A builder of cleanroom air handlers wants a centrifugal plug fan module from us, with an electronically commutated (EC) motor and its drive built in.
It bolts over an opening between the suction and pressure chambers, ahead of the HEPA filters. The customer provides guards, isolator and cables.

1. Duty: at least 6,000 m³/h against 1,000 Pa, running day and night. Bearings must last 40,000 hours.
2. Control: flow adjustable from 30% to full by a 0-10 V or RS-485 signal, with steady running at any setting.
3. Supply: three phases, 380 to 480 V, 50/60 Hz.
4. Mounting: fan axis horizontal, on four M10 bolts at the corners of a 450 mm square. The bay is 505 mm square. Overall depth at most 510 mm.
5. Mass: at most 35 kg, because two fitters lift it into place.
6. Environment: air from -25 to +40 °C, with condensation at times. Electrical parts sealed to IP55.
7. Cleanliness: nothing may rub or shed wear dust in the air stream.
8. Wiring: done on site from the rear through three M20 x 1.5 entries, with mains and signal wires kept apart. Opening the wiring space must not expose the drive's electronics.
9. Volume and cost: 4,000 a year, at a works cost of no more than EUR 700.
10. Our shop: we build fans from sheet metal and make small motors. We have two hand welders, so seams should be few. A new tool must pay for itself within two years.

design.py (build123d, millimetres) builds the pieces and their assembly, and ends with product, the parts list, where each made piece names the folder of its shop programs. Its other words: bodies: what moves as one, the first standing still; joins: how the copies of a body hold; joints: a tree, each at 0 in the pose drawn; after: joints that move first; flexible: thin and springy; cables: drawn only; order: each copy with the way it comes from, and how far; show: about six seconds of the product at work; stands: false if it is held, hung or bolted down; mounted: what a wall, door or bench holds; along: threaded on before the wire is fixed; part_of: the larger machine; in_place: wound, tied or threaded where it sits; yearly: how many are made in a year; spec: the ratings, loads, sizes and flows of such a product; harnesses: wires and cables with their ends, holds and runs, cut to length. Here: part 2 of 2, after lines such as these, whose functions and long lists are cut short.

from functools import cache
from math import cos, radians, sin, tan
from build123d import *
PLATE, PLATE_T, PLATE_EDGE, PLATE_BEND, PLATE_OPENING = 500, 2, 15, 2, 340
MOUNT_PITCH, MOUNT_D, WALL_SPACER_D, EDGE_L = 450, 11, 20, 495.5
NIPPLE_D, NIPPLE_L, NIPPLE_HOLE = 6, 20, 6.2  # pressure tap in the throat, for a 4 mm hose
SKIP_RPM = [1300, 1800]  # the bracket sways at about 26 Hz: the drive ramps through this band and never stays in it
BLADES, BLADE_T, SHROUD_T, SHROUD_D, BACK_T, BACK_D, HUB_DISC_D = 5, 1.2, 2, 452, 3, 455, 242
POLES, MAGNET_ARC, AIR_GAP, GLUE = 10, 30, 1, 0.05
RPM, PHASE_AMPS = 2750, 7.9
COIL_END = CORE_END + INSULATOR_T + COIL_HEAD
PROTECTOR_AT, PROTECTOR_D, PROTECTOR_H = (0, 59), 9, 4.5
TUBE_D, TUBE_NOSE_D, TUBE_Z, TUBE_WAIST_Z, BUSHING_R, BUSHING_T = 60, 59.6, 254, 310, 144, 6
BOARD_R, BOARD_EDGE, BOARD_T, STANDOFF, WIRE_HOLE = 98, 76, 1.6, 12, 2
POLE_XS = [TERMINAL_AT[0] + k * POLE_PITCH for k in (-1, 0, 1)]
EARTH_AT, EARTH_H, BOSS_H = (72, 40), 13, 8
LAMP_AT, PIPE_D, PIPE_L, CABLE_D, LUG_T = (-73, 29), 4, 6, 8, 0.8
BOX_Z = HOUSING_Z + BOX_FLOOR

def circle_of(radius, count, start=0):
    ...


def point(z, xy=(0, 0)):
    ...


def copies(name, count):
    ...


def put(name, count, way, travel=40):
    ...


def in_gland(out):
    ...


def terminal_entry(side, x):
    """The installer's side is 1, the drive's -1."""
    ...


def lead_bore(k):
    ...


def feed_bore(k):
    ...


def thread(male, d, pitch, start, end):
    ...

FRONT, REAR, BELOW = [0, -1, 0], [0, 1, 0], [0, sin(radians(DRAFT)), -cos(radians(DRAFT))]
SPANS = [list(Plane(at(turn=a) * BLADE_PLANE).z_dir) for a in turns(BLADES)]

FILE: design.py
LOBE_SCREW = {"bought": "hexalobular cheese head screw ISO 14580 M6 x 12, 8.8", "material": "steel", "finish": "zinc steel", "grams": 5,
              "threads": [thread(True, 6, 1, 0, -12)]}
GLAND = {"material": "PA6", "finish": "black plastic", "grams": 10, "threads": [thread(True, 20, 1.5, 0, -9)]}
PHASES = [("L1", "brown"), ("L2", "black"), ("L3", "grey")]
MAINS_AMPS = 5.2
MADE = {
    "Support plate": ("galvanised steel DX51D", "zinc steel"),
    "Inlet ring": ("galvanised steel DX51D", "zinc steel"),
    "Label": ("polyester film", "white plastic"),
    "Foot": ("mild steel S235", "black paint"),
    "Strut": ("mild steel S235", "black paint"),
    "Motor carrier": ("mild steel S235", "black paint"),
    "Back plate": ("aluminium 5083", "aluminium"),
    "Hub disc": ("aluminium 5083", "aluminium"),
    "Blade": ("aluminium 5083", "aluminium"),
    "Blade liner": ("aluminium 5083", "aluminium"),
    "Shroud": ("aluminium 5083", "aluminium"),
    "Rotor cup": ("steel DC01", "black paint"),
    "Rotor hub": ("structural steel S355", "black paint"),
    "Rotor flange": ("mild steel S235", "black paint"),
    "Shaft": ("steel C45", "steel"),
    "Cooling wheel": ("PA6-GF30 V0", "black plastic"),
    "Bearing spacer": ("structural steel S355", "steel"),
    "Bearing liner": ("structural steel S355", "steel"),
    "Dust cap": ("rubber NBR", "black rubber"),
    "Stator bushing": ("aluminium A380", "aluminium"),
    "Stator core": ("electrical steel M400-50A", "steel"),
    "End insulator": ("PA6-GF30 V0", "white plastic"),
    "Winding": ("copper winding", "copper"),
    "Drive board": ("FR4", "green plastic"),
    "Control board": ("FR4", "green plastic"),
    "Housing gasket": ("foam", "black rubber"),  # closed-cell EPDM
    "Electronics housing": ("aluminium A380", "aluminium"),
    "Cover gasket": ("foam", "black rubber"),  # closed-cell EPDM
    "Terminal cover": ("aluminium A380", "aluminium"),
}

product = {
    "name": "EC centrifugal plug fan module",
    "yearly": 4000,
    "pieces": {
        **{name: {"folder": name.lower().replace(" ", "_"), "material": m, "finish": f} for name, (m, f) in MADE.items()},
        "Clinch nut": {"bought": "CLINCH M6"},
        "Wall spacer": {"bought": "plain steel spacer 20 x 11 x 13 for M10", "material": "steel", "finish": "zinc steel", "grams": 22},
        "Ring washer": {"bought": "large washer ISO 7093 M6", "material": "steel", "finish": "zinc steel", "grams": 3},
        "Ring screw": LOBE_SCREW,
        "Strut washer": {"bought": "ISO7089 M6"},
        "Strut screw": LOBE_SCREW,
        "Impeller washer": {"bought": "ISO7089 M6"},
        "Impeller screw": {"bought": "ISO4762 M6x16", "finish": "zinc steel"},
        "Motor screw": {"bought": "ISO4762 M8x20", "finish": "zinc steel"},
        "Housing screw": {"bought": "ISO4762 M5x16", "finish": "zinc steel"},
        "Cover screw": {"bought": "ISO4762 M4x12", "finish": "zinc steel"},
        "Earth washer": {"bought": "DIN137 M4"},
        "Earth screw": {"bought": "ISO4762 M4x10", "finish": "zinc steel"},
        "Module screw": {"bought": "ISO4762 M4x10", "finish": "zinc steel"},
        "Post washer": {"bought": "ISO7089 M4"},
        "Post screw": {"bought": "ISO4762 M4x10", "finish": "zinc steel"},
        "Terminal screw": {"bought": "ISO4762 M3x10"},
        "Control screw": {"bought": "ISO4762 M3x6"},
        "Nipple nut": {"bought": "ISO4035 M6"},
        "Pressure nipple": {"bought": "bulkhead hose nipple M6 for a 4 mm hose, nickel-plated", "material": "brass", "finish": "steel", "grams": 3,
                            "threads": [thread(True, NIPPLE_D, 1, 8, 0)]},
        "Weld bead": {"bought": "MIG filler wire ISO 18273 Al 5183, as laid", "material": "aluminium 5083", "finish": "aluminium", "grams": 8},
        "Board screw": {"bought": "ISO4762 M3x6"},
        "Bearing inner": {"bought": "BEARING 6204"},  # sealed, clearance C3
        "Bearing outer": {"bought": "BEARING 6204"},
        "Wave spring": {"bought": "wave spring washer 46.6 x 39 x 0.5 for bearing 6204", "material": "spring steel", "finish": "steel", "grams": 2, "flexible": True},
        "Circlip": {"bought": "circlip DIN 471 20 x 1.2", "material": "spring steel", "finish": "blackened steel", "grams": 2},
        "Bore circlip": {"bought": "circlip DIN 472 47 x 1.75", "material": "spring steel", "finish": "blackened steel", "grams": 6},
        "Magnet": {"bought": "ferrite magnet segment Y30H-2, 60 x 41 x 6", "material": "ferrite magnet", "finish": "dark grey paint", "grams": 72},
        "Grommet": {"bought": "four-bore sealing grommet for a 14 mm hole", "material": "rubber", "finish": "black rubber", "grams": 2},
        "Box grommet": {"bought": "wire sealing grommet for a 6 mm hole", "material": "rubber", "finish": "black rubber", "grams": 0.3},
        "Power module": {"bought": "rectifier, chopper and IGBT power module FP25R12W2T4, 1200 V 25 A, on thermal paste", "material": "epoxy",
                         "finish": "black plastic", "grams": 39},
        "Mains terminal": {"bought": "three-pole screw terminal block 6 mm2, 750 V 41 A", "material": "PA6 V0", "finish": "grey plastic", "grams": 16},
        "Winding protector": {"bought": "thermal cut-out 150 C, normally closed, in an insulating cap, with leads", "material": "epoxy",
                              "finish": "white plastic", "grams": 2},
        "Standoff": {"bought": "hexagon spacer M3 x 12, male and female", "material": "steel", "finish": "zinc steel", "grams": 2,
                     "threads": [thread(True, 3, 0.5, 0, -6), thread(False, 3, 0.5, STANDOFF, STANDOFF - 7)]},
        "Mains gland": {"bought": "cable gland M20 x 1.5 IP68", **GLAND},
        "Control gland": {"bought": "cable gland M20 x 1.5 IP68 with sealing plug", **GLAND},
        "Light pipe": {"bought": "panel light pipe 4 x 6", "material": "PC", "finish": "clear", "grams": 1},
    },
    "bodies": {
        "frame": ["Support plate-1"],
        "rotor": ["Back plate-1", "Hub disc-1", "Shroud-1", "Rotor cup-1", "Rotor hub-1", "Rotor flange-1", "Shaft-1", "Circlip-1",
                  *copies("Blade", BLADES), *copies("Magnet", POLES), *copies("Bearing inner", 2),
                  *copies("Impeller washer", 6), *copies("Impeller screw", 6), *copies("Blade liner", BLADES), *copies("Weld bead", BLADES),
                  "Bearing spacer-1", "Cooling wheel-1", *copies("Post washer", 3), *copies("Post screw", 3)],
    },
    "joins": [
        ["Label-1", "Support plate-1", "glue"],
        *[[spacer, "Support plate-1", "glue"] for spacer in copies("Wall spacer", 4)],  # until the host's bolts clamp them
        *[[nut, "Support plate-1", "press"] for nut in copies("Clinch nut", 6)],
        *[[f"Strut-{k}", other, "weld"] for k in range(1, 5) for other in (f"Foot-{k}", "Motor carrier-1")],  # MAG, all round
        *[[b, liner, "weld"] for b, liner in zip(copies("Blade", BLADES), copies("Blade liner", BLADES))],  # laser, behind the nose and along the tail
        *[[b, disc, "weld"] for b in copies("Blade", BLADES) + copies("Blade liner", BLADES) for disc in ("Back plate-1", "Shroud-1")],  # MIG
        *[[f"Weld bead-{k + 1}", other, "weld"] for k in range(BLADES) for other in (f"Blade-{k + 1}", "Back plate-1")],
        ["Hub disc-1", "Back plate-1", "weld"],  # five tacks on the rim
        ["Rotor hub-1", "Rotor cup-1", "weld"], ["Rotor flange-1", "Rotor cup-1", "weld"],  # on a mandrel; the flange from behind only
        ["Shaft-1", "Rotor hub-1", "press"],
        *[[m, "Rotor cup-1", "glue"] for m in copies("Magnet", POLES)],
        *[[ring, "Shaft-1", "press"] for ring in copies("Bearing inner", 2)],
        ["Stator bushing-1", "Bearing liner-1", "overmould"], ["Bearing outer-2", "Bearing liner-1", "press"],
        ["Circlip-1", "Shaft-1", "snap"], ["Bore circlip-1", "Bearing liner-1", "snap"],
        ["Dust cap-1", "Bearing liner-1", "press"], ["Stator core-1", "Stator bushing-1", "press"],
        *[[end, other, "glue"] for end in copies("End insulator", 2) for other in ("Stator core-1", "Winding-1")],  # wound in, then varnished
        ["Power module-1", "Drive board-1", "solder"],  # the pins go through
        ["Winding protector-1", "Winding-1", "glue"],  # laced on before the varnish
        ["Light pipe-1", "Terminal cover-1", "glue"],
        *[[screw, "Rotor flange-1", "glue"] for screw in copies("Impeller screw", 6) + copies("Post screw", 3)],  # thread lock that a key undoes
        *[[screw, "Stator bushing-1", "glue"] for screw in copies("Motor screw", 4)],  # as on all screws but the earth's
    ],
    "joints": [{"name": "spin", "type": "hinge", "on": "frame", "moves": "rotor", "at": point(TUBE_WAIST_Z), "axis": REAR}],  # clockwise from the inlet
    "order": [
        {"group": "bracket", "steps": [{"put": ["Motor carrier-1"]}, put("Strut", 4, REAR, 400), put("Foot", 4, FRONT)]},
        *[{"group": f"aerofoil-{k}", "steps": [{"put": [f"Blade-{k}"]}, put(f"Blade liner-{k}", 0, span, 220)]} for k, span in enumerate(SPANS, 1)],
        # The welding jig holds the blades in nests, and the bore and the shroud's eye on one mandrel.
        {"group": "impeller", "steps": [{"put": ["Back plate-1"]}, put("Hub disc", 1, FRONT), *[put(a, 0, FRONT) for a in copies("@aerofoil", BLADES)],
                                        *[put(f"Weld bead-{k}", 0, span, 200) for k, span in enumerate(SPANS, 1)], put("Shroud", 1, FRONT, 80)]},
        {"group": "rotor", "steps": [{"put": ["Rotor cup-1"]}, put("Rotor hub", 1, FRONT), put("Rotor flange", 1, FRONT, 90),
                                     put("Shaft", 1, REAR, 130), put("Magnet", POLES, REAR, 120),
                                     put("Cooling wheel", 1, REAR, 80),  # on a bead of sealant, so that no water creeps along the cup past the labyrinth
                                     put("Post washer", 3, REAR, 50), put("Post screw", 3, REAR, 60),
                                     {"put": ["Bearing inner-1", "Bearing outer-1"], "from": REAR, "travel": 120}, put("Bearing spacer", 1, REAR, 100)]},
        {"group": "stator", "steps": [{"put": ["Stator core-1"]}, put("End insulator-1", 0, FRONT), put("End insulator-2", 0, REAR),
                                      {"put": ["Winding-1"], "in_place": "wound"}, put("Winding protector", 1, REAR)]},
        {"group": "drive", "steps": [{"put": ["Drive board-1"]}, put("Power module", 1, FRONT)]},
        {"group": "plate", "steps": [{"put": ["Support plate-1"]}, put("Clinch nut", 6, REAR)]},
        {"group": "ring", "steps": [{"put": ["Inlet ring-1"]}, put("Pressure nipple", 1, [1, 0, 0]), put("Nipple nut", 1, [-1, 0, 0])]},
        {"put": ["Bearing liner-1"]}, put("Stator bushing", 1, REAR, 130),  # cast round it
        put("Grommet", 1, REAR), put("@stator", 0, FRONT, 100), put("Wave spring", 1, FRONT),
        {"put": ["Bearing inner-2", "Bearing outer-2"], "from": REAR, "travel": 40}, put("Bore circlip", 1, REAR),
        put("@rotor", 0, FRONT, 140),  # between centres against the magnets' pull, with the rear inner ring backed, until the spacer stops it
        put("Circlip", 1, REAR), put("Dust cap", 1, REAR),
        put("Standoff", 6, REAR), put("@drive", 0, REAR), put("Module screw", 2, REAR), put("Board screw", 6, REAR),
        put("Housing gasket", 1, REAR, 70), put("Electronics housing", 1, REAR, 70), put("Housing screw", 6, REAR, 80),
        put("Box grommet", 4, REAR), put("Mains terminal", 1, REAR), put("Terminal screw", 2, REAR),
        put("Control board", 1, REAR), put("Control screw", 4, REAR), put("Control gland", 2, BELOW), put("Mains gland", 1, BELOW),
        put("@impeller", 0, FRONT, 90), put("Impeller washer", 6, FRONT, 220),
        put("Impeller screw", 6, FRONT, 230),  # then wheel and rotor are balanced as one, in two planes to G6.3, and match-marked
        put("@bracket", 0, REAR, 460), put("Motor screw", 4, REAR, 90),
        put("@plate", 0, FRONT), put("Strut washer", 8, FRONT), put("Strut screw", 8, FRONT),
        put("@ring", 0, FRONT, 110), put("Ring washer", 6, FRONT), put("Ring screw", 6, FRONT), put("Label", 1, FRONT), put("Wall spacer", 4, FRONT),
        put("Earth washer", 1, REAR), put("Earth screw", 1, REAR),
        put("Cover gasket", 1, REAR), put("Terminal cover", 1, REAR), put("Cover screw", 4, REAR), put("Light pipe", 1, REAR),
    ],
    "harnesses": [
        *[{"name": f"Phase lead {phase}", "after": "Board screw-1",
           "ends": {"drive": {"board": "Drive board-1", "ref": "J2", "out": [1, 0, 0]},
                    "coils": {"on": "Winding-1", "by": "lead", "at": point(COIL_END, circle_of(64 - 5 * k, 1, 120)[0]), "out": REAR}},
           "holds": {"wall": lead_bore(k)},
           "runs": [["coils", 39, "wall", 40, "drive"]],  # threaded as the stator goes on
           "wires": [[phase, f"drive.{3 - k}", "coils.1", f"1.5 mm2 {colour} PTFE 600 V", PHASE_AMPS]]}
          for k, (phase, colour) in enumerate(zip("UVW", ("black", "brown", "grey")))],
        {"name": "Protector lead", "after": "Board screw-1",
         "ends": {"drive": {"board": "Drive board-1", "ref": "J5", "fitted_in_place": True},
                  "protector": {"on": "Winding protector-1", "by": "lead", "at": point(COIL_END + PROTECTOR_H, PROTECTOR_AT), "out": REAR}},
         "holds": {"wall": lead_bore(3)},
         "runs": [["protector", 38, "wall", 35, "drive"]],
         "wires": [[net, f"drive.{k}", f"protector.{k}", "AWG26 white PTFE 600 V", 0.001] for k, net in enumerate(("+3V3", "MOTOR_OK"), 1)]},
        *[{"name": f"Mains lead {net}", "after": "Terminal screw-1",
           "ends": {"drive": {"board": "Drive board-1", "ref": "J1", "out": REAR}, "terminal": terminal_entry(-1, POLE_XS[k])},
           "holds": {"floor": feed_bore(k)},
           "runs": [["drive", 15, "floor", 23, "terminal"]],  # soldered in first, and threaded as the housing goes on
           "wires": [[net, f"drive.{k + 1}", "terminal.1", f"1.5 mm2 {colour} 600 V", MAINS_AMPS]]} for k, (net, colour) in enumerate(PHASES)],
        {"name": "Control lead", "after": "Control screw-1",
         "ends": {"drive": {"board": "Drive board-1", "ref": "J3", "out": REAR},
                  "control": {"board": "Control board-1", "ref": "J1", "fitted_in_place": True}},
         "holds": {"floor": feed_bore(3)},
         "runs": [["drive", 16, "floor", 48, "control"]],
         "wires": [[net, f"drive.{k}", f"control.{k}", f"AWG26 {colour} PTFE 600 V", 0.07]
                   for k, (net, colour) in enumerate(zip(("+15V_ISO", "GND_ISO", "ISO_RX", "ISO_TX"), ("red", "black", "white", "orange")), 1)]},
        {"name": "Mains cable", "after": "Earth screw-1",  # fitted on site; the control and alarm cables are left off
         "ends": {"supply": {"by": "open", "at": in_gland(60), "out": [0, 0, 1]},
                  "strip": {"by": "strip", "at": in_gland(-9), "along": BELOW},
                  **{net: terminal_entry(1, x) for (net, _), x in zip(PHASES, POLE_XS)},
                  "earth": {"on": "Earth screw-1", "by": "ring M4", "at": point(BOX_Z + EARTH_H, EARTH_AT), "out": [0, 0, -1], "row": REAR}},
         "holds": {"gland": {"by": "Mains gland-1", "at": in_gland(20), "along": BELOW}},
         "runs": [["supply", 40, "gland", 29, "strip", 22, "L1"], ["strip", 20, "L2"], ["strip", 28, "L3"], ["strip", 54, "earth"]],
         "cables": [{"kind": "4G1.5 mains cable 600 V", "d": CABLE_D, "from": "supply", "to": "strip",
                     "cores": [*[[net, str(k), str(k), colour, MAINS_AMPS] for k, (net, colour) in enumerate(PHASES, 1)], ["PE", "4", "4", "green-yellow", 0]]}],
         "wires": [*[[net, f"strip.{k}", f"{net}.1", f"1.5 mm2 {colour} 600 V", MAINS_AMPS] for k, (net, colour) in enumerate(PHASES, 1)],
                   ["PE", "strip.4", "earth.1", "1.5 mm2 green-yellow 600 V", 0]]},
    ],
    "show": [{"move": {"spin": 1440}, "seconds": 6, "steady": True}],
    "stands": False,
    "mounted": ["Support plate-1"],  # the host's four M10 bolts clamp the feet as well
    "part_of": "cleanroom air handler",
    "spec": {"size": [PLATE, 458, PLATE], "grams": 30700, "volts": 400, "watts": 3350, "rpm": RPM, "skip_rpm": SKIP_RPM, "ip": 55, "range_c": [-25, 40],
             "mates": [["Support plate-1", f"holes {MOUNT_PITCH}"], ["Electronics housing-1", "M20x1.5"]],
             "loads": [{"joint": "spin", "newton_metres": 11}, {"on": "Back plate-1", "newtons": 90, "way": FRONT}],
             "flows": [{"of": "air", "bar": 0.012, "in": point(40), "out": point(205, (55, -205)), "bore": 60}]},  # one of five blade passages
}
